**Background**

We equip vehicle inspection halls, each to one customer's site. The next customer wants a humanoid robot that works as a travelling kiosk: it meets the driver, takes the fee, shows and prints the result and hands it over. A separate low vehicle with cameras drives under the car. Both work indoors at 5 to 40 °C, among dust and dripping cars. We need five systems a year.

**Goals**

- Stand about 1,800 mm tall, with a face on a screen.
- Hold 0.5 kg in each hand, and reach 200 mm beyond the robot's own front at heights of 1,100 to 1,300 mm.
- Drive at 0.5 m/s, climb 1:12 ramps and cross a 10 mm lip.
- Run for 7 hours from a 24 V supply at a mean draw of 145 W.
- Let our fitters exchange the PIN pad, card reader and printer without taking off the front.

**Constraints**

- Pass a 1,000 mm doorway with its arms down. Both machines together weigh 110 kg at most.
- Stay upright under a push of 120 N at 1,300 mm, on a ramp too.
- Stop from 0.5 m/s within 150 mm, on a ramp too. An emergency stop cuts all drives through two channels. A stopped arm must not fall, yet a person must be able to push it aside with 80 N at the hand.
- The under-car machine passes below 150 mm of ground clearance.
- Our kiosk units are fixed (width × height × depth, mm): PIN pad 98 × 116 × 36, card reader 62 × 74 × 50, printer 96 × 74 × 66, touch monitor 224 × 156 × 34 with VESA 75 holes. Panel buttons take 22 mm holes.
- Cost to make: €45,000 a system, with all one-off costs spread over the first year's five.

---

## What the hall asks of it

I allow 90 kg for the humanoid and 8 kg for the under-car machine, with the humanoid's centre of mass 530 mm up. These are estimates until it is weighed. Three loads follow.

- **Ramp:** 883 N / 12 = 74 N, or 3.7 Nm at each of two 200 mm wheels.
- **Arm held level:** 0.5 kg at 0.6 m gives 2.9 Nm. The arm itself, about 2.6 kg centred 0.27 m out, gives 6.9 Nm. Together that is 9.8 Nm at the shoulder.
- **Push:** the support must reach far enough out to resist 120 N at 1,300 mm, facing downhill with both arms forward.

## Two machines on wheels

| Choice | Taken | Loses | Why |
|---|---|---|---|
| Legs | Two fixed posts on a wheeled base | Walking legs | Many more actuators for a robot that needs only floors and ramps; cost decides |
| Corner supports | Rigid castors with omni wheels | Swivel castors | Swivelling needs room, see below |
| Drive wheels | Sprung, ±12 mm | Rigid | At a ramp's foot the wheels must reach 262 / 12 / 2 = 11 mm down |
| Covers | Printed nylon | Injection moulding | Over 20 body covers would need moulds for five sets a year |

The castors stand 525 apart fore and aft, with the battery low in the tail to bring the centre of mass midway. A ramp shifts that centre by 530 / 12 = 44 mm and both loaded arms by about 22 mm. The sprung wheels also let the robot rock by 12 mm at the axle, which moves the centre another 24 mm before they lift. That leaves 172 mm, so 883 × 172 / 1,300 = 117 N tips it; with the arms down it takes 132 N. A swivel castor with 35 mm of trail would have to stand about that much farther in, and the 117 N would drop to about 93 N.

## Keeping the tyres on the floor

Each wheel unit slides on two guide shafts. Two springs of 2 mm wire, pressed from 105 to 67 mm, give 74 N each. With the unit's own weight of about 57 N, the tyre carries 205 N. At a friction of 0.7 the pair can pull about 285 N. The front castors carry about 237 N, and a 45 mm radius needs 0.81 of that, 191 N, to mount a 10 mm lip.

The gearmotors give 10 Nm rated and 25 Nm peak. The axle runs in two ball bearings, so the gearbox carries no wheel load. Brakes of 8 Nm each give 160 N, which stops 90 kg from 0.5 m/s in 70 mm, plus about 28 mm for a delay of some 0.055 s.

## An arm that holds, but gives way

From the shoulder to the fingertip is 612 mm. The upper arm always stands at least 9° out, so at 1,100 mm high the fingertips reach 249 mm beyond the base. An upper arm of 220 instead of 280 would leave 185.

One actuator size serves shoulder pitch, shoulder roll and elbow, so 30 alike are built a year.

| Link in the load path | At the joint |
|---|---|
| Needed | 9.8 Nm |
| Motor, 0.25 Nm × 100 × 70 % | 17.5 Nm |
| Strain wave reducer with crossed roller bearing | 16 Nm rated, 37 Nm peak |
| Brake, 0.15 Nm × 100 | 15 Nm |

The brake holds the arm but slips under a person: (15 + 9.8) / 0.6 = 41 N at the hand of a straight arm, plus friction in the reducer. A spar 46 × 10 carries the upper arm. Through its output bore only 17 mm of width remains, and 9.8 Nm gives 35 MPa there.

The wrist and both neck axes use one hollow servo of 4 Nm. Each finger has a 50 N screw servo on a 16 mm heel; over a 44 mm finger that is 18 N of pinch. With friction of 0.5 on both sides it holds 18 N, against the 4.9 N of a 0.5 kg load.

Hard shoulder covers end 32 mm short of the upper arm's round end. Soft cuffs fill the rim, so a finger caught there meets rubber.

## A crawler under dripping cars

Four driven wheels steer by skidding. The crawler is 455 wide, 511 long and 132 high over its scanner. A camera arm lies in a slot in the top. Water that enters the slot runs down a gutter into a walled well with four drains, and a foam gasket seals the electronics bay.

## Materials and processes for five sets

| Pieces | Material | Process | What it asks of the shape |
|---|---|---|---|
| Chassis, battery tray, post feet and caps | Steel S235 | Laser, some bent | Flat outlines, tapped holes |
| Leg posts | S235 tube 40 × 40 × 3 | Saw, weld | Square ends |
| Torso uprights, shoulder beam, sheet brackets, crawler pan | Aluminium 5052-H32 | Laser, bend | Bend radii and reliefs |
| Joint housings, mounts, spars | Aluminium 6061-T6 | Turn, mill | Stator and bearing seats of a housing cut in one chucking |
| Axles, rotor shafts | Steel C45 | Turn | Steps from both ends |
| Covers, arm links, hands | PA12 | Powder printing | Split to fit the printer |
| Crawler cover | ABS | Thermoforming | 4° draft, round edges |
| Shoulder cuffs | EPDM | Moulding | One shape for both sides |
| Discs, visor | Acrylic | Laser | Flat |

The steel chassis lies low, where its weight steadies the robot; the uprights and beam above the waist are aluminium, which helps the mass limit. Two prints differ in length, so each pegged seam has one round peg hole, and the other pegs sit in slots that point at it.

With 120 N at 1,300 mm, each post takes 66 Nm at its cable port. The section modulus left there, with the tube's rounded corners, is about 2,600 mm³, which gives 25 MPa.

## Power, stopping and cables

I buy motors, reducers, brakes, servos, castors, sensors, computers and batteries. The battery holds 24 V × 50 Ah = 1,200 Wh. Parking at 15 % leaves 1,020 Wh, or 7.0 hours at 145 W.

Two stop buttons on the shoulder blades trip a two-channel relay. It opens two contactors in series, and the brakes fall in while the computer stays on. Scanners, radars and floor sensors watch the surroundings.

Power climbs through the left leg post, data and the stop circuit through the right. The arm bus runs through the hollow joints, so no cable hangs outside. There are no hoses.

## Building it and opening it again

Wheel units, actuators, forearms and crawler are built on the bench. The chassis takes wheels, castors, battery and posts, then the base covers slide on from front and rear. Leg covers, torso frame, electronics, shoulders and head follow. The torso front goes on with the monitor already in it, the other kiosk units go in from the front, and the back closes. The arms come last.

For service, the cuffs are peeled off the back cover's lips and the back cover comes off. PIN pad, reader and printer are unscrewed through holes in the electronics plate and drawn out forwards.

## Check against the brief

| Target | Verdict |
|---|---|
| About 1,800 tall | Met, 1,803 |
| 1,000 doorway | Met, 870 at most, with the fingers open |
| 110 kg | To be tested; 98 kg estimated |
| 0.5 kg in each hand | Joints met, 9.8 of 16 Nm; grip to be tested, 18 against 4.9 N |
| 200 mm reach | Met, 249 at the worst height |
| 0.5 m/s | To be tested; 290 against 286°/s at the wheel leaves no reserve for a low battery, and if it falls short the gearmotor needs a lower ratio |
| 1:12 ramp | Met, 3.7 of 10 Nm |
| 10 mm lip | To be tested; 191 of 285 N |
| Stop within 150 mm | Missed downhill: about 98 level, at least 158 on the ramp; crawler to be tested, it has no brakes |
| 120 N push | Missed on a ramp with both loaded arms forward, 117 N; 132 N there with the arms down |
| 7 hours at 145 W | To be tested; no reserve, so a larger battery is needed to allow for ageing. The crawler's 197 Wh allow it 28 W; its draw has to be worked out |
| Two-channel stop | Met on the humanoid; missed on the crawler, which has only its power button |
| Arm holds, 80 N pushes it aside | Holding met, 15 against 9.8 Nm; push to be tested with the arm straight ahead, 41 N plus friction; missed for a push forwards or back with the hand near the pitch axis. With the elbow folded 135° it is about 50 mm away and the brake alone takes 15 / 0.05 = 300 N; a straight arm rolled out level does not give that way at all. The controller must keep the hand well over 190 mm from that axis |
| 150 ground clearance | Met, 132 with the camera arm folded |
| 5 to 40 °C, dripping cars, dust | To be tested |
| PIN pad, card reader and printer exchanged with the front on | Met |
| Fixed kiosk units, 22 mm devices | Met, niches drawn for the given sizes, VESA 75 screws, 22.3 mm panel holes |
| €45,000 | Not costed; fixed legs, one joint size and printed covers serve it, but parts and one-off costs must be added up before release |

Both misses on the ramp stay open. They call for wheel brakes of at least 9.2 Nm each and castors at least 5 mm farther out. Otherwise the controller must keep the arms down on ramps and hold the robot to 0.4 m/s, from which it stops within about 130 mm, even if it gains speed during the delay; the buyer has yet to be asked about that. While an arm hangs, its fingers meet the hip disc once the elbow bends about 24° inward, so the controller must let it bend further only with the arm rolled clear of the body.

Before release the crawler needs a remote stop that cuts all its drives through two channels, tripped by the humanoid's stop buttons and by loss of the signal. Its price, its current and its room in the bay have to be worked out. The crawler has no brakes, so how far it rolls once its drives are cut must be tested, on a ramp too.

The elbow's gap closes to an estimated 6 mm at the end of its range, the price of the overlapping round joint, and there it can crush a finger. No robot may leave us until fixed stops end its travel while 25 mm are still open, the least gap for a finger in ISO 13854; the arm will then fold less far. Their place and the travel that they leave have to be worked out. The model has neither change yet: its crawler still lacks the remote stop, and its elbows lack these fixed stops.

One more weak spot is unsolved. With the head panned past 40° and tilted well down, the chin would meet a collar strap. The model's joint ranges still allow this, so the controller must bar those corners.

design.py (build123d, millimetres) builds the pieces and their assembly, and ends with product, the parts list, where each made piece names the folder of its shop programs. Part 1 of 6:

FILE: design.py
"""Humanoid vehicle inspection robot: a travelling kiosk with two arms, and its underbody crawler.

The humanoid faces -y; its left side is +x.
"""
import math
from bisect import bisect
from functools import cache
from itertools import accumulate

from build123d import *


# ---------------------------------------------------------------- sizes

FAR = 2000                          # past the end of any piece
SIDES = (1, -1)                     # left, right
CLEAR = {2.2: 2.5, 2.5: 2.9, 2.9: 3.4, 3: 3.4, 3.5: 4, 4: 4.5, 5: 5.5, 6: 6.6, 8: 9}   # clearance holes
PILOT = {2.2: 1.7, 2.9: 2.3, 3.5: 2.7}                                                 # holes for thread-forming screws
PITCH = {2.5: 0.45, 3: 0.5, 4: 0.7, 5: 0.8, 6: 1, 8: 1.25}
CAP_HEAD = {2.5: (4.5, 2), 3: (5.5, 2.5), 4: (7, 3), 5: (8.5, 4), 6: (10, 5), 8: (13, 6)}   # ISO 4762: head, key
PAN_HEAD = {2.2: (4.2, 1.8), 2.9: (5.5, 2.4), 3.5: (6.6, 2.9)}
CLINCH = {3: (6.3, 4.2), 4: (7.9, 5.4), 5: (8.7, 6.4), 6: (11, 8.7)}                   # body, shank
CLINCH_H = {3: 1.5, 4: 2, 5: 2, 6: 4}
BEARINGS = {"6004": (20, 42, 12), "6802": (15, 24, 5), "6808": (40, 52, 7), "688": (8, 16, 5)}
SHAFT_GRIP, SEAT_GRIP, BOND_GAP = 0.01, 0.02, 0.04   # bearing seats m5 and N7; room for retaining compound
END_PLAY = 0.3                      # at the second bearing of a shaft
BOARD_T = 1.6
PLAY = 0.3                          # round a printed seat
SEAM_RIB, SEAM_DEPTH = 8, 14        # flange behind a bonded seam
PEG_D, PEG_L = 4, 4                 # pegs that locate a bonded seam
PEG_FLOAT = 0.7                     # each way along its slot, for all but a seam's first peg
DOWEL_SLIP = 0.02                   # in the piece that comes off a dowel
HOUSING_DOWEL_SLIP = 0.05           # the same for an actuator housing's two, which stand farther apart


def ring_of(pcd, count, first=0):
    return [(pcd / 2 * math.cos(a), pcd / 2 * math.sin(a)) for a in (math.radians(first + 360 * k / count) for k in range(count))]


def corners(a, b, about=(0, 0)):
    return [(about[0] + s * a, about[1] + t * b) for s in SIDES for t in SIDES]


def grown(size, by):
    return size[0] + 2 * by, size[1] + 2 * by


def mirrored(*spots):
    return [(s * a, b) for s in SIDES for a, b in spots]


# Skins, as rows: place along the body, two limits across, two limits in depth or height, fullness, widest line, taper
def centred(rows):
    return [(r[0], -r[1], *r[1:]) for r in rows]


# Covers are split at CHEEK_X, PANEL_TOP, KNEE_SEAM_Z, WAIST_SEAM_Z and SHOULDER_SEAM_X to fit the printer; these seams are filled and touched up
BASE_WALL, BASE_RIM, BASE_SEAM_Y, CHEEK_X, HATCH_Z = 4, 38, -40, 84, 325
SIDE_RIM, SIDE_RIM_Y, HATCH_GROOVE, HATCH_Y = 50, (-248, 130), 1.5, -150
HOOD = centred([(-312, 70, 108, 154, 2.6, 130), (-309, 135, 82, 178, 3, 130), (-302, 215, 50, 210, 3.4, 130), (-289, 278, 14, 246, (3.8, 4), 130),
                (-270, 312, -14, 281, (4, 5), 130), (-235, 331, -30, 327, (4, 5), 130), (-180, 342, -30, 372, (3.9, 5), 130),
                (-120, 348, -30, 400, (3.8, 5), 130), (-80, 350, -30, 400, (3.9, 5), 130), (BASE_SEAM_Y - 0.2, 351, -30, 384, (4.2, 5), 130)])
TAIL = centred([(BASE_SEAM_Y + 0.2, 351, -30, 366, (4.8, 5), 130), (40, 350, -30, 364, (4.8, 5), 130), (130, 342, -30, 354, (4.8, 5), 130),
                (200, 332, -30, 332, (4.5, 5), 130), (270, 321, -30, 302, (4.4, 5), 130), (341, 312, -30, 278, (4.4, 5), 130)])
HOOD_EDGE, TAIL_EDGE = 14, 16
HOOD_PEGS, HATCH_PEGS = [(-252, 290), (-298, 80), (-203, 345), (-130, 390)], mirrored((50, -225))
TAIL_PEGS = [(333, 220), (333, 80), (230, 312), (100, 351)]
BARREL_Y, BARREL_Z = -26, 130       # axis of the two ribs on the hood
RIB_X, RIB_R, RIB_ARC, RIB_BLEND = 126, 300, (-4, 73), 10
RIB_FLANK = [(25, 0), (31, 10), (48, 23), (48, 42)]   # half width, and depth under the crest; the flank flares into the hood
BAND_W, BAND_T, STRAP_T = 30, 4, 3.2
HUB_DISC_D, HUB_DISC_Z, HUB_DISC_X = 116, 126, 353
DISC_T = 3
HOOD_LUG, TAIL_LUG, HOOD_FORK, TAIL_FORK = (308, -99), (190, 297), (160, -260), (300, 80)
LUG_W, LUG_H, LUG_SCREW_H, JAW_T, ANGLE_T, ANGLE_FOOT, ANGLE_BOLTS = 24, 26, 16, 10, 3, 38, [(0, 16), (0, 30)]
PLINTH, PLINTH_Y, PLINTH_Z = (166, 84), 25, 434
ANKLE_BLOCK, ANKLE_BLOCK_Z = (112, 112), (368, 454)
PANEL_Y, PANEL_T, PANEL_TOP = 340, 2.5, 245
PANEL_HOLE = 22.3                   # 22 mm panel devices, IEC 60947-5-1
NUT_ROOM, BUTTON_PAD_D = 36, 44
SWITCH_AT, SOCKET_AT = (-180, 210), (-240, 210)

LEG_WALL, LEG_Y, KNEE_SEAM_Z = 3.5, -25, 545
LEG = [(325, 88, 180, -108, 56, 3.6, LEG_Y), (410, 88, 180, -108, 56, 3.6, LEG_Y), (480, 87, 183, -114, 60, 3.6, LEG_Y), (600, 86, 194, -124, 68, 3.4, LEG_Y),
       (720, 85, 202, -136, 78, 3.2, LEG_Y), (800, 84, 204, -146, 84, 3.1, LEG_Y), (850, 86, 198, -142, 82, 3, LEG_Y), (885, 94, 185, -118, 66, 2.9, LEG_Y),
       (910, 106, 160, -80, 34, 2.8, LEG_Y)]
LEG_FOOT_Z = 345
LEG_RIB, LEG_RIB_AT, LEG_RIB_H = (56, 385), (132, 622), 3
KNEE_PEGS = [(138, -112), (138, 59)]
LEG_DISCS = {"hip": (746, 104, 208), "knee": (608, 66, 199), "ankle": (452, 86, 187)}   # height, diameter, x of the seat
PELVIS_W, PELVIS_DEPTH, PELVIS_Z, PELVIS_R = 164, 140, (716, 830), 52

TORSO_WALL, TORSO_GAP, WAIST_SEAM_Z, SHOULDER_SEAM_X = 3.5, 0.2, 1160, 156
BELLY = centred([(PELVIS_Z[1], 156, -146, 140, 3, -12), (900, 168, -147, 134, 3, -12), (1000, 164, -150, 126, 3, -12), (1080, 169, -150, 124, 3, -12),
                 (1160, 187, -147, 124, 2.8, -12), (1250, 212, -128, 112, 2.6, -12)])
HALF_CHEST = [(0, -164, 142, 1164, 1486, 2.9, 1300), (100, -162, 140, 1165, 1485, 2.9, 1300), (170, -150, 130, 1172, 1470, 2.6, 1300),
              (240, -123, 111, 1190, 1425, 2.3, 1300), (285, -104, 92, 1208, 1399, 2.1, 1300), (325, -94, 82, 1218, 1388, 2, 1300)]
CHEST = [(-r[0], *r[1:]) for r in HALF_CHEST[:0:-1]] + HALF_CHEST
SOCKET_RIM, RIM_HOLLOW = ((290, 1200), (308, 1400)), (291, 1368)   # x and z of the slanted rim round each shoulder, and of its hollow, where the arm passes
SOCKET_WALL_X = 238
CUFF_X, CUFF_WALL, CUFF_FLANGE, CUFF_LIP, CUFF_LIP_T = SOCKET_WALL_X + TORSO_WALL / 2, 2.5, 12, 4, 2
WAIST_PEGS, SHOULDER_PEGS = mirrored((90, -131), (90, 108)), [(-141, 1260), (-80, 1453), (120, 1260), (40, 1460)]
STOPS, STOP_Y, BUTTONS, BUTTON_Y = mirrored((200, 1350)), 128, mirrored((40, 1390)), 142   # a stop button on each shoulder blade; reset and brake release between them
ABDOMEN, ABDOMEN_RELIEF = [[(118, 1093), (118, 1155)], [(92, 1025), (118, 1087)]], 2.5   # edges of the two raised pads; the lower one tapers
COLLAR = [(150, 1440), (118, 1474), (99, 1497), (93, 1515)]
STRAP_X, STRAP_W, STRAP_R, STRAP_AXIS_Z, STRAP_REACH = 118, 28, 164, 1335, 110
BEZEL_FRONT, BEZEL_ROOT, BEZEL_Z = (284, 222), (2 * SHOULDER_SEAM_X - 2, 238), 1305
# Kiosk units: middle (x, z), size, y of the front, depth, screws about the middle, screw size, x of the sockets in its back
SCREEN = ((0, 1298), (224, 156), -172, 34, corners(37.5, 37.5), 4, (-11, 11))   # VESA 75
PIN_PAD = ((82, 1089), (98, 116), -170, 36, [(0, -42), (0, 42)], 3, (0,))
CARD_READER = ((79, 969), (62, 74), -167, 50, [(0, -22), (0, 22)], 3, (0,))
PRINTER = ((-41, 982), (96, 74), -158, 66, [(-20, -28), (20, 28)], 3, (-8, 8))    # 80 mm paper
SENSOR_BAR = ((0, 1440), (300, 32), -146, 34, mirrored((40, 0)), 3, (-11, 11))
NICHE_FLOOR, NICHE_RIM, CABLE_HOLE = 4, 8, 14
PLUG, PLUG_SEAT, PLUG_ROOM = (12, 11), 8, (26, 20)   # a USB-B or power socket, and the window that each plug's body takes
FRONT_BOSSES, BACK_BOSSES = mirrored((168, 1255), (55, 880)), mirrored((114, 1290), (114, 1010))
FAN, FAN_T, GUARD_T, FAN_Y, FANS, FAN_HOLES = 60, 15, 1.5, 118, mirrored((42, 1300)), [(-25, -25), (25, 25)]

NECK_Y, NECK_Z, NECK_R, NECK_GAP = 10, 1515, 88, 2.5   # pan and tilt cross in the middle of the neck's ball
HEAD_WALL, HEAD_SEAM_Y, FACE_Y = 3, 60, -136
HEAD = centred([(FACE_Y, 85, 1531, 1798, (3.6, 6), 1760, 40), (-100, 93, 1545, 1801, (3.6, 4.2), 1742, 32), (-50, 112, 1552, 1803, (3.8, 3), 1712, 14),
                (15, 123, 1550, 1802, (4.2, 2.6), 1685, 0), (150, 121, 1556, 1798, (3.6, 2.4), 1685, 0)])
EAR_D, EAR_X, EAR_H, EAR_AT = 134, 127, 11, (15, 1680)
VISOR = [(76, 1781), (65, 1664), (33, 1548)]   # right edge, from the brow to the chin
VISOR_TOP, VISOR_T, FACE_WINDOW = 1790, 3, (78, 152)
FACE_SCREEN = ((0, 1681), (100, 164), FACE_Y + VISOR_T, 12, mirrored((30, 55), (30, -55)), 3, (-20, 0, 20))
FACE_CAMERA = ((0, 1576), (56, 30), FACE_Y + VISOR_T, 13, mirrored((20, 2)), 3, (0,))
HEAD_BOSSES, HEAD_BRACE_Y, HEAD_MOUNT = [(107, 1685), (-107, 1685), (0, 1784)], -40, corners(18, 14, (0, 1678))
HEAD_SCREW_HOLE = 3.6               # M3, ISO 273 coarse

# Frame
CHASSIS_Z, CHASSIS_T = 147, 8
DECK_Z = CHASSIS_Z + CHASSIS_T
CHASSIS, CHASSIS_R = [(262, -282), (300, -262), (322, -190), (322, 120), (300, 324)], 16
CHASSIS_WINDOW, CHASSIS_WINDOW_Y = (272, 170), -151
WHEEL_D, WHEEL_W, AXLE_Y, BLOCK_X = 200, 46, 25, 172
BLOCK, BLOCK_L, BLOCK_BORE, AXLE_BEARINGS, MOTOR_BOLTS, MOTOR_PILOT_L = (164, 70), 56, 36, (7, 41), corners(24.5, 24.5), 2
WHEEL_TRAVEL = CHASSIS_Z - (WHEEL_D + BLOCK[1]) / 2   # up and down; the foot of a 1:12 ramp takes 11
GUIDES, GUIDE_D, GUIDE_L, GUIDE_TAP, BUSHING_D = mirrored((62, 36)), 16, BLOCK[1] + 2 * WHEEL_TRAVEL, 20, 28   # LM16LUU
SPRING_SEATS, SPRING_POCKET_D, SPRING_POCKET_L = mirrored((36, 36)), 20, 55
SPRING_D, SPRING_WIRE, SPRING_COILS, SPRING_FREE, SPRING_FITTED = 18, 2, 20, 105, SPRING_POCKET_L + WHEEL_TRAVEL   # two, and the unit's weight, put 205 N on a tyre
AXLE_START, AXLE_END, AXLE_COLLAR, WHEEL_SEAT, MOTOR_SHAFT_D, WASHER_T = 2.5, 110, 26, 65, 12, 2.5
AXLE_TAP, AXLE_SEAT_END, MOTOR_SEAT_D, MOTOR_TAP = 19, 33, 12.02, 11
MOTOR_KEY, MOTOR_KEY_SEAT, MOTOR_KEY_Z, MOTOR_KEYWAY, RUN_OUT_D = 4, 4.02, (4, 20), 7.8, 5   # DIN 6885, 4 x 4
CIRCLIP_D, CIRCLIP_T = 19, 1.2      # DIN 471, 20 x 1.2
KEY, KEY_SEAT, KEY_L, KEY_Z, KEY_DEPTH = 6, 5.98, 32, 88, 3.5   # DIN 6885 A, seat P9
CASTORS, CASTOR_BOLTS, CASTOR_D, CASTOR_W = mirrored((245, -237), (275, 288)), corners(14, 22), 90, 40   # omni wheels, which need no room to swivel
CASTOR_H, CASTOR_PLATE, CASTOR_PLATE_T, CASTOR_AXLE_D = 115, (48, 60), 10, 8
ROLLER_D, ROLLER_L, ROLLERS = 19, 26, 6   # in each of a wheel's two rows
BASE_SCANNERS, BASE_SCANNER, BASE_SCANNER_Z, BASE_SCANNER_BOLTS = [(0, -258), (0, 310)], (40, 40, 34), 56, [(-14, -14), (14, 14)]   # they look out under the rim
HANGER_T, HANGER_X, HANGER_BOLTS, HANGER_PORT_Z, GLAND_D = 2, 50, mirrored((61, 0)), 115, 9
SENSOR_PORTS, SENSOR_PORT_D = mirrored((170, -160), (185, 236)), 20
# Cliff sensors: x and y of the lens, and how far it is turned from ahead. Their beams slant out under the rim into each castor's track, and outside the tyres' tracks.
CLIFF_SENSORS = [(s * x, y, s * turn) for s in SIDES for x, y, turn in ((195, -218, 18), (300, -160, 0), (225, 269, 162))]
CLIFF, CLIFF_Z, CLIFF_TILT, CLIFF_HOLES = (12, 20, 32), 60, 21, [(10, -12.7), (10, 12.7)]
CLIFF_BRACKET_W, CLIFF_BRACKET_T, CLIFF_BRACKET_Z, CLIFF_FOOT_X, CLIFF_FOOT_BOLTS = 32, 3, 45, -17, [(-9, 2), (-9, 18)]
RADARS = [(0, -262, 0), (306, 10, 90), (0, 306, 180), (-306, 10, -90)]   # x, y and turn; they look through the covers
RADAR, RADAR_Z, RADAR_TILT = (44, 14, 44), 32, 30
BATTERY, BATTERY_Y, BATTERY_Z = (260, 168, 210), 203, 46   # it brings the centre of mass over the axle, midway between the castors
BATTERY_POLE = (100, -55)
FOAM, FOAM_GAP = (24, 12, 3), 2     # pads under the battery straps, squeezed by a third
TRAY_T, TRAY_BOLT_X, TRAY_BOLT_PITCH = 2, 152, 60
POST, POST_WALL, POST_X, POST_PORT_Z, POST_PORT_D = 40, 3, 130, 202, 20
RIVET_NUT_D, RIVET_NUT_L = 7, 9.5
FLANGE_T, FOOT, FOOT_BOLTS, CAP_L, CAP_BOLTS, CABLE_BORE = 8, (90, 72), corners(33, 24), 86, [(0, -31), (0, 31)], 22
WAIST_Z, WAIST_T, WAIST = 920, 6, (304, 134)
UPRIGHT_T, UPRIGHT_X, UPRIGHT_Y, UPRIGHT_FLANGE, UPRIGHT_FOOT = 3, 95, (-75, 65), 34, 56
UPRIGHT_MID = sum(UPRIGHT_Y) / 2
UPRIGHT_WINDOWS, UPRIGHT_WINDOW = (1010, 1150, 1290), (70, 90)
BEAM_Z, BEAM_T, BEAM_H, BEAM_Y, BEAM_BOLTS = 1375, 5, 35, (-62, 70), mirrored((122, -40), (122, 30))
MOUNT_W, MOUNT_L, MOUNT_ROOM_D, MOUNT_TAP, MOUNT_BOLTS = 86, 40, 74, 14, mirrored((31, -8), (31, -32))
PLATE_T, PLATE_BEND_R = 3, 7.5      # the radius is for bends in 5 mm plate
PLATE_Y = UPRIGHT_Y[0] - PLATE_T
PLATE = [(68, 865), (68, 935), (129, 935), (129, 1235), (181, 1235), (181, 1275), (129, 1345)]
SERVICED, KEY_WAY_D = (PIN_PAD, CARD_READER, PRINTER), 9   # their screws are reached through the plate, and they draw out forwards
PLATE_PORTS, PRINTER_PORT_D = [(0, 1312), PIN_PAD[0], CARD_READER[0]], 40   # the printer's two plugs stand in its port
COMPUTER, COMPUTER_Z, ROUTER, ROUTER_AT = (170, 120, 45), 1232, (66, 110, 28), (20, 1002)
COMPUTER_BOLTS, ROUTER_BOLTS = corners(37.5, 37.5), [(0, -40), (0, 40)]   # VESA 75
POWER_BOARD, POWER_BOARD_X, POWER_BOARD_Z, POWER_BOARD_HOLES = (90, 90), 20, 1112, corners(40, 40)
FUSE_BOARD, FUSE_BOARD_X, FUSE_BOARD_HOLES = (62, 90), -59, corners(26, 40)
DRIVER_BOARD, DRIVER_BOARD_Y, DRIVER_BOARD_HOLES = (100, 84), 66, corners(45, 37)
POWER_PLUGS = {"supply": (6, -34), "stop": (38, -26), "computer": (16, 32), "printer": (0, 32), "link out": (38, 8), "screen": (-38, 28), "fans": (-38, 18), "router": (-38, 8),
               "head": (-38, -14), "sensor bar": (-38, -24)}
FUSE_PLUGS = {"drives": (2, -34), "right arm": (16, 32), "left arm": (0, 32), "neck": (-16, 32), "base": (26, 8), "link in": (-26, 8)}
DRIVER_PLUGS = {"supply": (0, -34), "left motor": (28, -32), "right motor": (-28, -32), "left encoder": (45, 20), "right encoder": (-45, 20), "data": (28, 36), "servo": (-28, 36),
                "sensors": (10, 36), "display": (-10, 36), "brakes": (45, 3)}
SPACER_L, STANDOFF_L, STANDOFF_D = 10, 12, 4.2
CONTACTORS, FUSE_AT, CHARGE_FUSE_AT, FOOT_HOLES, MOTOR_PORT, MOTOR_PORT_D = [(250, 185), (192, 170)], (-190, 170), (-245, 200), [(0, -32), (0, 32)], (0, -35), 30
SAFETY_RELAY, SAFETY_RELAY_AT, STABILISER, STABILISER_AT = (100, 45, 75), (-130, 76), (110, 45, 32), (130, 76)

# Arms
SHOULDER_Z, PITCH_Y, PITCH_X, ROLL_X, JOINT_Y = 1320, -12, 197, 318, 13
UPPER_ARM_L, ARM_SPREAD, FOREARM_L = 280, 9, 140
ARM_WALL, ARM_END_R, ARM_SEAM = 3, 42, 8
SPAR_W, SPAR_T, ARM_SEAT = 46, 10, 4
HALF_ARM = [(-ARM_END_R, 42, -18, 23, (3, 5), 3), (6, 41.5, -18, 23, (3, 5), 3), (45, 36, -18, 23, (2.8, 4), 3), (90, 31, -17, 22, (2.6, 3), 3),
            (UPPER_ARM_L / 2, 30, -17, 22, (2.6, 3), 3)]
UPPER_ARM = centred(HALF_ARM + [(UPPER_ARM_L - r[0], *r[1:]) for r in HALF_ARM[-2::-1]])
ARM_ENDS, ARM_MIDDLE = [(0, 0), (UPPER_ARM_L, 0)], (UPPER_ARM_L / 2, 0)
ARM_BOSSES = corners(74, 17, ARM_MIDDLE)
BARREL_D, BARREL_L, BARREL_WEB, WEB_HOLE, CABLE_PORT_X, CABLE_PORT_D, OUTPUT_SEAT_D = 78, 34, 10, 54, 45, 9, 20.02
BRACKET_W, BRACKET_TOP, HOUSING_SEAT_D, HOUSING_SEAT, CLAMP_RING_T = 60, 47, 70.05, 2, 4
WRIST_D, WRIST_OFFSET, RING_D, RING_L = 60, 19, 56, 14
FOREARM = centred([(8, 37, -9, 33, 4, 14), (45, 33, -9, 33, 3.6, 14), (68, 30, -10, 37, 2.8, 15), (92, 30, -11, 47, 2.1, 18), (106, 30, -11, 49, 2, WRIST_OFFSET),
                   (FOREARM_L - RING_L - 1, 30, -11, 49, 2, WRIST_OFFSET)])
JOINT_CAP = [(-44, -20, 20, -20, 26, 2, 0), (-39, -28, 28, -28, 40, 2, 0), (-28, -36, 36, -36, 50, 2, 0), (-18, -38.5, 38.5, -38.5, 55, 2, 0),
             (2, -39, 39, -39, 56, 2, 0)]
CAP_SEAT, CAP_PAD_D, CAP_PAD_X = 6.5, 62, 24

# Joint actuator, from the back of its housing towards the output
JOINT_D, HOUSING_L, HOUSING_FLOOR, JOINT_PCD, JOINT_TAP = 70, 26, 7, 62, 8.5
STATOR_D, STATOR_BORE, STATOR_Z, ROTOR_D, ROTOR_Z = 50, 30, (8, 23), 29, (10.5, 20.5)
SHIELD_Z, SHIELD_SPIGOT, REDUCER_PILOT, SHAFT_HOLE = 31, 2, 48, 21
REAR_BEARING_Z, FRONT_BEARING_Z = 2, 24
SHAFT_Z, SHAFT_BORE, SHAFT_END_D, ROTOR_SEAT_D, SHAFT_COLLAR_D = (-9, 43), 10, 14, 17, 18
GENERATOR_BORE, GENERATOR_Z, GENERATOR_STOP_D = 13, 34, 14.9
REDUCER_Z, OUTPUT_Z, OUTPUT_PCD, OUTPUT_PILOT, REDUCER_SEAT, RATIO = 52, 53, 32, 20, 49, 100
BRAKE_L, BRAKE_FLANGE, BRAKE_PCD, BRAKE_HUB_Z, BRAKE_FLAT = 9, 2, 43, -0.5, 6.4
JOINT_BOARD_D, JOINT_BOARD_HOLE, JOINT_BOARD_Z = 51, 13.5, -13
JOINT_PLUGS = {"bus 1": (-14.6, 11.2), "bus 2": (14.6, 11.2), "motor": (-17, -0.5), "brake": (10.2, -17.6), "hall": (-11.7, -8.6)}
TUBE_D, TUBE_WALL, TUBE_Z = 9, 1, (-18, 55)
MAGNET_D, MAGNET_L = 12.5, 6        # flush with the tube's end and level with its sensor; board and brake come off over it
MOTOR_LEAD_AT, MOTOR_LEAD_D = (0, -21), 4.5
HOUSING_BOLTS, REDUCER_BOLTS, OUTPUT_BOLTS, BRAKE_BOLTS = ring_of(JOINT_PCD, 6), ring_of(JOINT_PCD, 6, 30), ring_of(OUTPUT_PCD, 6, 30), ring_of(BRAKE_PCD, 3, 90)
HOUSING_DOWELS, OUTPUT_DOWELS, JOINT_CAP_BOLTS = ring_of(JOINT_PCD, 3, 30)[::2], ring_of(OUTPUT_PCD, 2), ring_of(JOINT_PCD, 3, 90)
HOUSING_DOWEL_D, OUTPUT_DOWEL_D, DOWEL_L, DOWEL_SEAT = 3, 4, 16, 6

# Hollow servo actuator of wrists and neck, and the neck's pieces
SERVO_D, SERVO_L, SERVO_HUB_D, SERVO_HUB_L, SERVO_BORE, SERVO_SIDE_Z = 48, 42, 32, 8, 10, -5
SERVO_CASE_BOLTS, SERVO_HUB_BOLTS, SERVO_SIDE_ANGLES = ring_of(41, 4, 45), ring_of(22, 4, 45), (0, 90, 180, 270)
NECK_FLANGE_D, NECK_FLANGE_T, NECK_TUBE_D, NECK_BORE, NECK_HOUSING_L, NECK_BOLTS = 84, 6, 60, SERVO_D + 0.03, 50, ring_of(72, 4, 45)
NECK_SKIRT, HUB_SEAT_D, HUB_SEAT, HEAD_SINK = 17, SERVO_HUB_D + 0.02, 2, 0.4
NECK_SHAFT_L, NECK_SHAFT_WEB, NECK_SHAFT_BORE, NECK_TABLE_D, NECK_TABLE_T = 96, 6, 30, 66, 8
YOKE_T, YOKE_X, YOKE_W, YOKE_BOLTS = 3, 27, 56, corners(13, 20)
YOKE_Z = BEAM_Z + SERVO_HUB_L + NECK_SHAFT_L
HEAD_FRAME_X, HEAD_FRAME_T, HEAD_FRAME_TOP, STUB_D = YOKE_X + SERVO_HUB_L, 4, 1560, 11

# Hand, along z from the wrist; the thumb is at +x
PALM_WALL, PALM_SINK, PALM_WEB = 2.5, 4, 5
PALM = centred([(0, 29, -29, 29, 2, 0), (12, 33, -32, 32, 2, 0), (35, 44, -40, 40, 2.2, 0), (58, 52, -45, 45, 2.5, 0), (74, 54, -47, 47, 2.6, 0), (104, 54, -47, 47, 2.6, 0)])
PALM_RIM = [(0, 82), (15, 95), (26, 93), (60, 79)]
KNUCKLE_PLATE_Z, PALM_BOSSES = (76, 81), [(26, 33), (26, -33), (-43, 0)]
KNUCKLE_X, KNUCKLE_Z, FINGER_PITCH, FINGER_CURL = 38, 100, 20, -11
FINGER_L, TIP_L, FINGER_W, TONGUE_W, FINGER_FACE, LINK_OFFSET, CHEEK_T = 44, 48, 16, 8, -7, 10, 3
PIN_D, PIN_HOLE, KNURL_L, TIP_FACE = 2, 2.03, 2.5, -12   # the pivots are reamed
HEEL, HEEL_SLOT, HEEL_SLOT_W, HEEL_GUIDE_W, FINGER_SWING = 16, (14.5, 21.5), 2.3, 2.2, (-38, 20)
FINGER_DRIVE_D, FINGER_DRIVE_L, FINGER_EARS, FINGER_ROD_D, FINGER_EAR_T = 12, 44, [(-9, 0), (9, 0)], 5, 1.5
PAD, PAD_Z, THUMB_W, THUMB_FLARE = (14, 22, 2), TIP_L - 14, 46, (8, 21)   # the thumb's tip is broad, and its pad meets those of both fingers
PINCH_ANGLE = -math.degrees(math.asin((KNUCKLE_X + TIP_FACE - PAD[2]) / FINGER_L))   # the pads meet here, with 3 of each tip's travel left to press
HAND_BOARD_D, HAND_BOARD_Z, HAND_BOARD_HOLES = 48, 28, [(0, -19), (0, 19)]
HAND_PLUGS = [(0, 0), (19, 0), (-14, 11), (-14, -11)]   # bus, thumb and fingers
HAND_TURNS = (-27, 128)

# Crawler, about its own middle; its sensors face -y
CRAWLER_AT, CRAWLER_TURN = (-781, -205), 22
COVER, COVER_Z, COVER_WALL, COVER_DRAFT, COVER_EDGE, TRIM = (330, 512), (22, 110), 2.8, 4, 10, 4
FAIRING_X, FAIRING_R, CRAWLER_AXLE_Y, CRAWLER_WHEEL_D, CRAWLER_WHEEL_W = 228, 59, 160, 90, 32
FLANK_X, FLANK_Z, FLANK_TOP = 207, 62, (150, 100)   # between the fairings: its foot, its knee, and where its slope runs into the body
SLOT, SLOT_Y, SLOT_FRAME, SLOT_FRAME_T = (46, 226), 115, (72, 240), 2
HINGE_BLOCK, DISPLAY_BEZEL, RANGE_BEZEL, RANGE_BEZEL_UP, BEZEL_T = (40, 14, 8), (102, 56), (48, 33), 6, 2
HINGE_TONGUE, HINGE_NOTCH = (14, 17), (-28, 8)   # the block's tongue, and y and z of the notch that the camera arm has for it
GUTTER_X, GUTTER_Y, GUTTER_Z, GUTTER_WALL, GUTTER_FOOT_Y = 27, -2, (96, 92), 2, (6, 12)   # inside; its floor falls towards the well
WELL_X, WELL_Y, WELL_PORT, DRAIN_D, DRAINS = 62, (170, 231), (44, 84), 12, [(0, 180), (0, 220), *mirrored((52, 180))]
GASKET_W, GASKET_T, BAY_PORT_D, SIDE_PORT = 8, 3, 9, (0, 78)
SCANNER_D, SCANNER_H, SCANNER_Y, SCANNER_BOLTS = 70, 22, -88, ring_of(50, 3, 90)
DISPLAY, DISPLAY_AT = (76, 22), (-84, -172)
RANGE_X, RANGE_Z, RANGE_EYES = 118, 74, [(-13, 0, 8), (5, 12, 8)]   # each eye: place, stretch, diameter
PAN_X, PAN_Y, PAN_Z, PAN_T, PAN_RELIEF = 144, 238, 23, 2, 6
PAN_FLOOR = PAN_Z + PAN_T
GRID_Z, GRID_BAR = PAN_FLOOR + 5, 16   # pack and computer stand clear of the floor
CRAWLER_SET_Z = 20
CRAWLER_MOTOR_BOLTS, COVER_POSTS, RANGE_BOLTS = mirrored((14, 0)), corners(120, 105), mirrored((12, 0))
PACK, PACK_Y, PACK_BOLT_X, PACK_LUG = (150, 76, 58), -50, 92, 20
CRAWLER_PC, CRAWLER_PC_Y, CRAWLER_PC_BOLTS, CRAWLER_BOARD_Y = (100, 74, 30), -137, corners(40, 27), 85
SLOT_WINDOW, DISPLAY_WINDOW = grown(SLOT, 2.5), grown(DISPLAY, PLAY)
BUTTON_AT, JACK_AT, BUTTON_WAY_D = (-90, 66), (90, 66), 24
LAMP, LAMP_Z, LAMP_BOLTS, LAMP_PORT_D = (166, 26, 3), 40, mirrored((68, 7)), 6
MAST_Y, MAST_Z, MAST_W, MAST_L, MAST_T, MAST_CAMERA, MAST_CAMERA_Y = 204, 91, 42, 199, 14, (30, 30, 10), -176
MAST_WINDOW_D = 20                  # for the lens that looks ahead when the arm is up
MAST_FORK_X, MAST_FORK_T, MAST_FORK_W, MAST_FOOT_X, MAST_SERVO_BOLTS = 22, 3, 36, 36, [(0, -34), (9, 9)]
MAST_FOOT_BOLTS, MAST_PIN_D, MAST_BUSH_D, MAST_SET_X, MAST_SET_Z = corners(MAST_FOOT_X, 12), 6, 8, 16, 10.5

# ---------------------------------------------------------------- features

WAY = {"x": (1, 0, 0), "y": (0, 1, 0), "z": (0, 0, 1)}
STANDING = Plane((0, 0, 0), x_dir=(0, 0, 1), z_dir=(0, 1, 0))     # rows of z, x, y
LENGTHWISE = Plane((0, 0, 0), x_dir=(0, 1, 0), z_dir=(0, 0, 1))   # rows of y, x, z
MIDDLE = [(0, 0)]
CUT, KEEP = Mode.SUBTRACT, Mode.INTERSECT
ALL = (-FAR, FAR)


def across(axis, place):
    """The plane square to an axis; a sketch on it uses the other two coordinates, in the order x, y, z."""
    return {"x": Plane.YZ.offset(place), "y": Plane.XZ.offset(-place), "z": Plane.XY.offset(place)}[axis]


def prism(axis, span, sketch, mode=Mode.ADD):
    extrude(across(axis, span[0]) * sketch, amount=span[1] - span[0], dir=WAY[axis], mode=mode)


def circles(d, at=MIDDLE):
    with BuildSketch() as sketch:
        with Locations(*at):
            Circle(d / 2)
    return sketch.sketch


def rectangles(size, at=MIDDLE, r=0):
    with BuildSketch() as sketch:
        with Locations(*at):
            RectangleRounded(*size, r) if r else Rectangle(*size)
    return sketch.sketch


def slot(a, b, d):
    with BuildSketch() as sketch:
        SlotCenterPoint(((a[0] + b[0]) / 2, (a[1] + b[1]) / 2), b, d)
    return sketch.sketch


def outline(points, r=0):
    with BuildSketch() as sketch:
        Polygon(*points, align=None)
        if r:
            fillet(sketch.vertices(), r)
    return sketch.sketch


def both_edges(points):
    """A symmetric outline from its right edge."""
    return [*points, *((-a, b) for a, b in points[::-1] if a)]


def rods(axis, span, d, at=MIDDLE, mode=Mode.ADD):
    prism(axis, span, circles(d, at), mode)


def bores(axis, span, d, at=MIDDLE):
    rods(axis, span, d, at, CUT)


def pads(axis, span, size, at=MIDDLE, r=0, mode=Mode.ADD):
    prism(axis, span, rectangles(size, at, r), mode)


def pockets(axis, span, size, at=MIDDLE, r=0):
    pads(axis, span, size, at, r, CUT)


def block(x=ALL, y=ALL, z=ALL, mode=Mode.ADD):
    pads("z", z, (x[1] - x[0], y[1] - y[0]), [(sum(x) / 2, sum(y) / 2)], mode=mode)


def around(middle, width):
    return middle - width / 2, middle + width / 2


def shifted(spots, by):
    return [(a + by[0], b + by[1]) for a, b in spots]


def laid_out(spots, places):
    """The spots of a piece that stands at each place: x, y and turn."""
    return [tuple(Vector(x, y) + Vector(spot).rotate(Axis.Z, turn))[:2] for x, y, turn in places for spot in spots]


def chamfered(profile):
    """A profile's corners (diameter, z, chamfer) as plain points (diameter, z)."""
    points = []
    for before, here, after in zip([profile[-1], *profile], profile, [*profile[1:], profile[0]]):
        for other in (before, after) if len(here) > 2 else ():
            part = here[2] / math.hypot((other[0] - here[0]) / 2, other[1] - here[1])
            points.append((here[0] + (other[0] - here[0]) * part, here[1] + (other[1] - here[1]) * part))
        points += [here] * (len(here) == 2)
    return points


def turned(profile, mode=Mode.ADD):
    revolve(Plane.XZ * outline([(d / 2, z) for d, z in chamfered(profile)]), Axis.Z, mode=mode)


def strip(line, t, radius=None):
    """The section of a sheet along its centre line, with square bends; their inside radius is one thickness unless it is given."""
    radius = radius or t
    line = [Vector(p) for p in line]
    ways = [(b - a).normalized() for a, b in zip(line, line[1:])]
    left = [Vector(-w.Y, w.X) * (t / 2) for w in ways]
    steps = [left[0], *(a + b for a, b in zip(left, left[1:])), left[-1]]
    with BuildSketch() as sketch:
        Polygon(*(p + s for p, s in zip(line, steps)), *[p - s for p, s in zip(line, steps)][::-1], align=None)
        for p, s, a, b in zip(line[1:], steps[1:], ways, ways[1:]):
            inward = s * a.cross(b).Z
            for corner, r in ((p + inward, radius), (p - inward, radius + t)):
                fillet(sketch.vertices().sort_by_distance(corner)[0], r)
    return sketch.sketch


def section(x, y0, y1, z0, z1, above, below, mid, taper):
    """The outline across X at x: y0 to y1 wide at height mid, z0 to z1 high. Fullness 2 is an ellipse, 6 nearly square; the lower half narrows by taper."""
    y, half, edges = (y0 + y1) / 2, (y1 - y0) / 2, []
    for high, power, lean in ((z1 - mid, above, 0), (z0 - mid, below, taper)):
        turns = [k * math.pi / 400 for k in range(401)]
        rise = [math.sin(t) ** (2 / power) if 0 < k < 400 else 0 for k, t in enumerate(turns)]
        fine = [Vector(x, y + (half - lean * r * r) * math.copysign(abs(math.cos(t)) ** (2 / power), math.cos(t)), mid + high * r) for t, r in zip(turns, rise)]
        run = [0, *accumulate((b - a).length for a, b in zip(fine, fine[1:]))]
        spots = [(bisect(run, s := run[-1] * k / 14) - 1, s) for k in range(1, 14)]
        points = [fine[0], *(fine[i] + (fine[i + 1] - fine[i]) * ((s - run[i]) / (run[i + 1] - run[i])) for i, s in spots), fine[-1]]
        ways = [Vector(0, 0, way * high).normalized() * (run[-1] / 14) for way in (1, -1)]
        edges.append(Edge.make_spline(points, ways, parameters=list(range(15)), scale=False))
    return Wire(edges)


def rounded(row, depth, how):
    """Rows that close an end over depth: a "dome", a "disc" about Z, or "flat" with an edge of that radius."""
    x, y0, y1, z0, z1, *rest, mid, taper = row
    y, rows = (y0 + y1) / 2, []
    for f in (0.15, 0.3, 0.45, 0.6, 0.72, 0.82, 0.9, 0.96, 0.99, 1):
        fy, fz = {"dome": (f, f), "disc": (f, (1 - (1 - f * f) ** 1.75) ** (1 / 3.5)), "flat": (1, 1)}[how]
        edge = abs(depth) * (1 - f) * (how == "flat")
        rows.append((x + depth * (1 - math.sqrt(1 - f * f)), y + (y0 - y) * fy + edge, y + (y1 - y) * fy - edge,
                     mid + (z0 - mid) * fz + edge, mid + (z1 - mid) * fz - edge, *rest, mid, taper * fy))
    return rows


def even(rows):
    """Rows at even steps, on curves that pass through the given ones and never overshoot them."""
    steps = [math.hypot(b[0] - a[0], max(abs(v - u) for u, v in zip(a[1:5], b[1:5]))) for a, b in zip(rows, rows[1:])]
    rates = [[(v - u) / h for u, v in zip(a, b)] for a, b, h in zip(rows, rows[1:], steps)]
    slopes = [rates[0], *([2 * p * q / (p + q) if p * q > 0 else 0 for p, q in zip(a, b)] for a, b in zip(rates, rates[1:])), rates[-1]]
    out, count = [], min(max(round(sum(steps) / 10), 16), 40)
    for i in range(count):
        s, k = i * sum(steps) / (count - 1), 0
        while k < len(steps) - 1 and s > steps[k]:
            s, k = s - steps[k], k + 1
        t, h = s / steps[k], steps[k]
        out.append([(1 + 2 * t) * (1 - t) ** 2 * a + t * (1 - t) ** 2 * h * p + t * t * (3 - 2 * t) * b + t * t * (t - 1) * h * q
                    for a, b, p, q in zip(rows[k], rows[k + 1], slopes[k], slopes[k + 1])])
    return out


def skin(rows, inset=0, start=None, end=None, on=Plane.XY):
    """A smooth solid through rows, or the room that lies inset inside it. start and end are (depth, kind) of a rounded end."""
    rows = [(*r[:5], *(r[5] if isinstance(r[5], tuple) else (r[5], r[5])), r[6], r[7] if len(r) > 7 else 0) for r in rows]
    rows = (rounded(rows[0], *start) if start else rows[:1]) + rows[1:-1] + (rounded(rows[-1], -end[0], end[1])[::-1] if end else rows[-1:])
    first, length = rows[0][0], rows[-1][0] - rows[0][0]
    drawn_in = lambda value, middle: value - inset * (value - middle) / math.hypot(value - middle, inset)
    return Solid.make_loft([on * section(x + inset * (1 - 2 * (x - first) / length), drawn_in(y0, (y0 + y1) / 2), drawn_in(y1, (y0 + y1) / 2),
                                         drawn_in(z0, mid), drawn_in(z1, mid), above, below, mid, taper)
                            for x, y0, y1, z0, z1, above, below, mid, taper in even(rows)])


def seam_ribs(deep, **seams):
    """The flanges behind bonded seams: slabs, less the deep room of the cover."""
    with BuildPart() as ribs:
        for axis, places in seams.items():
            for place in places:
                block(**{axis: around(place, SEAM_RIB)})
        for room in deep:
            add(room, mode=CUT)
    return ribs.part


def peg_holes(points):
    """A round hole for a seam's first peg, and slots that point at it for the others: they keep the skins flush, and let the two prints differ in length."""
    (a0, b0), *others = points
    with BuildSketch() as sketch:
        with Locations((a0, b0)):
            Circle((PEG_D + PLAY) / 2)
        for a, b in others:
            with Locations((a, b)):
                SlotCenterToCenter(2 * PEG_FLOAT, PEG_D + PLAY, rotation=math.degrees(math.atan2(b - b0, a - a0)))
    return sketch.sketch


def tile(shell, pegs=(), holes=(), **limits):
    """The part of a cover that is printed in one piece. pegs and holes: seams, each as axis, place, the way that its pegs point, and their spots."""
    with BuildPart() as part:
        add(shell)
        block(**limits, mode=KEEP)
        for axis, place, sign, points in pegs:
            extrude(across(axis, place) * circles(PEG_D, points), amount=PEG_L, dir=Vector(WAY[axis]) * sign)
            tips = part.edges(Select.LAST).filter_by(GeomType.CIRCLE).group_by(Axis((0, 0, 0), Vector(WAY[axis]) * sign))[-1]
            chamfer(tips, 0.6)
        for axis, place, _, points in holes:
            prism(axis, around(place, 2 * (PEG_L + PLAY)), peg_holes(points), CUT)
    return part.part


def both_seams(x, points):
    return [("x", s * x, s, points) for s in SIDES]


def other_side(piece):
    with BuildPart() as part:
        add(piece)
        mirror(about=Plane.YZ, mode=Mode.REPLACE)
    return part.part


def unit_housing(size, middle, span, rim):
    with BuildPart() as housing:
        pads("y", span, size, [middle], rim)
        fillet(housing.edges().group_by(Axis.Y)[0], rim / 2)
    return housing.part


def niche(unit, rim=0, back=0):
    """A seat for a unit that goes in from the front and is screwed from behind; with a rim it stands out as a box that reaches to back."""
    middle, size, front, depth, screws, screw, sockets = unit
    floor = front + depth
    if rim:
        add(unit_housing(grown(size, rim), middle, (front, back), rim))
    if rim and back > floor + NICHE_FLOOR:
        pockets("y", (floor + NICHE_FLOOR, back + 30), size, [middle], 4)
    pockets("y", (front - 30, floor), grown(size, PLAY), [middle], 2)
    bores("y", (floor - 1, floor + NICHE_FLOOR + 1), CLEAR[screw], shifted(screws, middle))
    pockets("y", (floor - 1, floor + NICHE_FLOOR + 1), (sockets[-1] - sockets[0] + PLUG_ROOM[0], PLUG_ROOM[1]), [middle], 3)


def niche_backing(unit):
    """Takes a niche's walls out of a cover's room."""
    middle, size, front, depth, *_ = unit
    pockets("y", (front - 40, front + depth + NICHE_FLOOR), grown(size, NICHE_FLOOR), [middle], 4)


# ---------------------------------------------------------------- base covers

@cache
def leg_skin(inset=0):
    return skin(LEG, inset, on=STANDING)


def leg_ways():
    """Room for both legs where they pass through another cover."""
    add(leg_skin(-1.5), mode=CUT)
    add(leg_skin(-1.5).mirror(Plane.YZ), mode=CUT)


def barrel_arc(profile, angles):
    """Sweeps a section (x, radius) about the barrel's axis, between two angles above the front."""
    a = math.radians(angles[0])
    start = Plane((0, BARREL_Y, BARREL_Z), x_dir=(1, 0, 0), z_dir=(0, -math.sin(a), -math.cos(a)))
    revolve(start * profile, Axis((0, BARREL_Y, BARREL_Z), (-1, 0, 0)), angles[1] - angles[0])


LUG_Z, FORK_Z, LUG_SCREW_Z = (DECK_Z, DECK_Z + LUG_H), (CHASSIS_Z - JAW_T, DECK_Z + LUG_H), DECK_Z + LUG_SCREW_H


def fork_gap(root, mouth):
    """The gap of a fork that slides onto the chassis along y, with its lead-in."""
    low, lead = CHASSIS_Z - 2 * PLAY, mouth + math.copysign(7, root - mouth)
    return outline([(root, low), (lead, low), (mouth, low - 3), (mouth, DECK_Z + 3), (lead, DECK_Z), (root, DECK_Z)])


def base_cover(outer, room, ribs, lugs):
    """Hollows a half of the base, and gives it its lugs and forks, and its mouth towards the other half."""
    with BuildPart() as cavity:
        add(room)
        add(ribs, mode=CUT)
        add(lugs, mode=CUT)
        add(lugs.mirror(Plane.YZ), mode=CUT)
    with BuildPart() as shell:
        add(outer)
        add(cavity.part, mode=CUT)
        block(z=(-FAR, BASE_RIM), mode=CUT)
        block(y=SIDE_RIM_Y, z=(-FAR, SIDE_RIM), mode=CUT)
        pockets("y", around(BASE_SEAM_Y, 40), (656, 600), [(0, HATCH_Z + 6 - 300)], 110)
        leg_ways()
    return shell.part


@cache
def hood():
    form = dict(end=(HOOD_EDGE, "flat"), on=LENGTHWISE)
    deep = skin(HOOD, SEAM_DEPTH, **form)
    with BuildPart() as ribs:
        add(seam_ribs([deep], x=(-CHEEK_X, CHEEK_X)))
        add(tile(seam_ribs([deep], z=(HATCH_Z,)), x=(-CHEEK_X, CHEEK_X)))
    with BuildPart() as outer:
        add(skin(HOOD, **form))
        for s in SIDES:
            edge = both_edges([(half, RIB_R - depth) for half, depth in RIB_FLANK[::-1]])
            barrel_arc(outline(shifted(edge, (s * RIB_X, 0)), RIB_BLEND), RIB_ARC)
        block(y=(HOOD[-1][0] - 0.5, FAR), mode=CUT)
    (lug_x, lug_y), (fork_x, fork_y) = HOOD_LUG, HOOD_FORK
    with BuildPart() as lugs:
        block(around(fork_x, LUG_W), (-FAR, fork_y), FORK_Z)
        prism("x", ALL, fork_gap(CHASSIS[0][1] - 1.5, fork_y + 1), CUT)
        block((lug_x - LUG_W / 2, FAR), (lug_y - LUG_W, lug_y), LUG_Z)
    with BuildPart() as shell:
        add(base_cover(outer.part, skin(HOOD, BASE_WALL, **form), ribs.part, lugs.part))
        bores("y", (lug_y - 12, lug_y + 1), 6, mirrored((lug_x, LUG_SCREW_Z)))   # M5 inserts
    return shell.part


@cache
def tail():
    form = dict(start=(HOOD_EDGE / 2, "flat"), end=(TAIL_EDGE, "flat"), on=LENGTHWISE)
    with BuildPart() as outer:
        add(skin(TAIL, **form))
        rods("x", (-HUB_DISC_X, HUB_DISC_X), HUB_DISC_D + 8, [(AXLE_Y, HUB_DISC_Z)])
        pads("z", (PLINTH_Z - 90, PLINTH_Z), PLINTH, [(0, PLINTH_Y)], 10)
        block(y=(TAIL[0][0] + 0.5, PANEL_Y), mode=KEEP)
    (lug_x, lug_y), (fork_x, fork_y) = TAIL_LUG, TAIL_FORK
    with BuildPart() as lugs:
        block((fork_x, FAR), around(fork_y, LUG_W), FORK_Z)
        prism("x", (0, CHASSIS[2][0] + 1.5), fork_gap(fork_y + LUG_W, fork_y - LUG_W / 2 - 1), CUT)
        block(around(lug_x, LUG_W), (lug_y, FAR), LUG_Z)
    with BuildPart() as shell:
        add(base_cover(outer.part, skin(TAIL, BASE_WALL, **form), seam_ribs([skin(TAIL, SEAM_DEPTH, **form)], x=(-CHEEK_X, CHEEK_X)), lugs.part))
        bores("y", (lug_y - 1, FAR), CLEAR[5], mirrored((lug_x, LUG_SCREW_Z)))
        bores("y", (lug_y + 6, FAR), 11, mirrored((lug_x, LUG_SCREW_Z)))
        pockets("z", (PLINTH_Z - 100, PLINTH_Z - BASE_WALL), grown(PLINTH, -BASE_WALL), [(0, PLINTH_Y)], 6)
    return shell.part


@cache
def make_hood_cheek_left():
    return tile(hood(), [("x", CHEEK_X, -1, HOOD_PEGS)], x=(CHEEK_X, FAR))

def make_hood_cheek_right():
    return other_side(make_hood_cheek_left())


def make_hood_nose():
    return tile(hood(), [("z", HATCH_Z, 1, HATCH_PEGS)], both_seams(CHEEK_X, HOOD_PEGS), x=(-CHEEK_X, CHEEK_X), z=(0, HATCH_Z))


def make_hood_top():
    with BuildPart() as groove:
        block(z=around(HATCH_Z, 2 * HATCH_GROOVE))
        add(skin(HOOD, HATCH_GROOVE, end=(HOOD_EDGE, "flat"), on=LENGTHWISE), mode=CUT)
        block(y=(-FAR, HATCH_Y), mode=KEEP)
    with BuildPart() as top:
        add(tile(hood(), holes=[*both_seams(CHEEK_X, HOOD_PEGS), ("z", HATCH_Z, 1, HATCH_PEGS)], x=(-CHEEK_X, CHEEK_X), z=(HATCH_Z, FAR)))
        add(groove.part, mode=CUT)
    return top.part


@cache
def make_tail_cheek_left():
    return tile(tail(), [("x", CHEEK_X, -1, TAIL_PEGS)], x=(CHEEK_X, FAR))


def make_tail_cheek_right():
    with BuildPart() as cheek:
        add(other_side(make_tail_cheek_left()))
        bores("y", around(PANEL_Y, 30), PANEL_HOLE, [SWITCH_AT, SOCKET_AT])
        bores("y", (PANEL_Y - 15, PANEL_Y - PANEL_T), NUT_ROOM, [SWITCH_AT, SOCKET_AT])
    return cheek.part


def make_tail_deck():
    return tile(tail(), holes=both_seams(CHEEK_X, TAIL_PEGS), x=(-CHEEK_X, CHEEK_X), z=(PANEL_TOP, FAR))


def make_tail_panel():
    return tile(tail(), holes=both_seams(CHEEK_X, TAIL_PEGS), x=(-CHEEK_X, CHEEK_X), z=(0, PANEL_TOP))


def make_base_band():
    with BuildPart() as band:
        barrel_arc(rectangles((BAND_W, BAND_T), [(0, RIB_R + BAND_T / 2)]), (RIB_ARC[0], RIB_ARC[1] - 1.5))
    return band.part


def make_ankle_block():
    with BuildPart() as part:
        pads("z", ANKLE_BLOCK_Z, ANKLE_BLOCK, r=10)
        fillet(part.edges().group_by(Axis.Z)[-1], 6)
        pockets("z", (0, PLINTH_Z), (FAR, PLINTH[1] + 2 * PLAY))
        pockets("z", (0, ANKLE_BLOCK_Z[1] - BASE_WALL), grown(ANKLE_BLOCK, -8), r=6)
    return part.part


def trim_disc(d):
    with BuildPart() as disc:
        rods("z", (0, DISC_T), d)
    return disc.part


def make_hub_disc():
    return trim_disc(HUB_DISC_D)


def make_hip_disc():
    return trim_disc(LEG_DISCS["hip"][1])


def make_knee_disc():
    return trim_disc(LEG_DISCS["knee"][1])


def make_ankle_disc():
    return trim_disc(LEG_DISCS["ankle"][1])


# ---------------------------------------------------------------- leg and torso covers

@cache
def leg():
    post_face = POST_X + POST / 2
    spots = [(LEG_Y, z) for z, _, _ in LEG_DISCS.values()]
    with BuildPart() as cavity:
        add(leg_skin(LEG_WALL))
        add(seam_ribs([leg_skin(SEAM_DEPTH - 3)], z=(KNEE_SEAM_Z,)), mode=CUT)
        pockets("x", (post_face, FAR), (30, 20), spots, 6)   # bosses that reach the post
    with BuildPart() as rib:
        add(leg_skin(-LEG_RIB_H))
        pads("y", (-FAR, LEG_Y), LEG_RIB, [LEG_RIB_AT], 24, KEEP)
    with BuildPart() as shell:
        add(leg_skin())
        add(rib.part)
        for z, d, x in LEG_DISCS.values():
            rods("x", (post_face + 8, x), d + 8, [(LEG_Y, z)])
        add(cavity.part, mode=CUT)
        pockets("z", (LEG[-3][0], FAR), (POST + 2, CAP_L + 2), [(POST_X, LEG_Y)], 1)
        bores("x", (post_face - 1, FAR), CLEAR[5], spots)
        bores("x", (post_face + 7, FAR), 11, spots)
    return shell.part


@cache
def make_shin_left():
    return tile(leg(), [("z", KNEE_SEAM_Z, 1, KNEE_PEGS)], z=(LEG_FOOT_Z, KNEE_SEAM_Z))


def make_shin_right():
    return other_side(make_shin_left())


@cache
def make_thigh_left():
    return tile(leg(), holes=[("z", KNEE_SEAM_Z, 1, KNEE_PEGS)], z=(KNEE_SEAM_Z, FAR))


def make_thigh_right():
    return other_side(make_thigh_left())


def make_pelvis_panel():
    """The front half of the barrel between the thighs; the same piece, turned round, is the back half."""
    def side_view(inset):
        with BuildSketch() as sketch:
            with Locations((0, PELVIS_Z[0] + inset)):
                RectangleRounded(2 * (PELVIS_DEPTH - inset), 400, PELVIS_R - inset, align=(Align.CENTER, Align.MIN))
        return sketch.sketch

    with BuildPart() as panel:
        prism("x", around(0, PELVIS_W), side_view(0))
        prism("x", around(0, PELVIS_W - 2 * TORSO_WALL), side_view(TORSO_WALL), CUT)
        block(y=(-FAR, -TORSO_GAP), z=(0, PELVIS_Z[1]), mode=KEEP)
        block(around(0, PELVIS_W - 2), (2 - PELVIS_DEPTH, 30 - PELVIS_DEPTH), (PELVIS_Z[1] - TORSO_WALL, PELVIS_Z[1]))   # bonding flange
    return panel.part


@cache
def belly_skin(inset=0):
    return skin(BELLY, inset, on=STANDING)


def cover_bosses(low, high):
    """Takes the bosses between two heights out of the torso's room."""
    bores("y", (-FAR, PLATE_Y), 16, [p for p in FRONT_BOSSES if low < p[1] < high])
    bores("y", (UPRIGHT_Y[1], FAR), 18, [p for p in BACK_BOSSES if low < p[1] < high])


def cover_holes(low, high):
    """Holes for the front's M5 inserts and the back's screws."""
    back = [p for p in BACK_BOSSES if low < p[1] < high]
    bores("y", (PLATE_Y - 12, PLATE_Y + 1), 6, [p for p in FRONT_BOSSES if low < p[1] < high])
    bores("y", (UPRIGHT_Y[1] - 1, FAR), CLEAR[5], back)
    bores("y", (UPRIGHT_Y[1] + 6, FAR), 11, back)


@cache
def belly():
    with BuildPart() as relief:
        add(belly_skin(-ABDOMEN_RELIEF))
        with BuildSketch(Plane.XZ):
            for edge in ABDOMEN:
                add(outline(both_edges(edge), 18))
        extrude(amount=FAR, mode=KEEP)
    with BuildPart() as cavity:
        add(belly_skin(TORSO_WALL))
        add(seam_ribs([belly_skin(SEAM_DEPTH)], z=(WAIST_SEAM_Z,)), mode=CUT)
        cover_bosses(0, WAIST_SEAM_Z)
    with BuildPart() as shell:
        add(belly_skin())
        add(relief.part)
        add(cavity.part, mode=CUT)
        block(z=(WAIST_SEAM_Z, FAR), mode=CUT)
        leg_ways()
        niche(PRINTER, NICHE_RIM - 2, PRINTER[2] + PRINTER[3] + NICHE_FLOOR)
        (x, z), (wide, high), front, *_ = CARD_READER   # its housing runs up into the PIN pad's
        pads("y", (front + 4, -100), (wide + 2 * NICHE_RIM + 4, 20), [(x, z + high / 2 + 12)])
        niche(PIN_PAD, NICHE_RIM, -96)
        niche(CARD_READER, NICHE_RIM + 3, -100)
        cover_holes(0, WAIST_SEAM_Z)
        pockets("y", (UPRIGHT_Y[1], FAR), (110, 5), [(0, 1040 + 12 * k) for k in range(5)], 2)   # air inlet
    return shell.part


def collar(inset):
    with BuildPart() as part:
        with BuildSketch(Plane.XZ.offset(-NECK_Y)):
            with BuildLine():
                flank = Spline(*((r - 1.3 * inset, z) for r, z in COLLAR))
                Polyline(flank @ 1, (0, COLLAR[-1][1]), (0, COLLAR[0][1] - 30), (COLLAR[0][0] - 1.3 * inset - 40, COLLAR[0][1] - 30), flank @ 0)
            make_face()
        revolve(axis=Axis((0, NECK_Y, 0), (0, 0, 1)))
        block(y=(-114 + inset, 112 - inset), mode=KEEP)
    return part.part


def cuff_seat(inset):
    """The outline of the shoulder's wall, drawn in all round."""
    _, y0, y1, z0, z1, full, mid = HALF_CHEST[3]
    return Plane.YZ.to_local_coords(Face(section(0, y0 + inset, y1 - inset, z0 + inset, z1 - inset, full, full, mid, 0)))
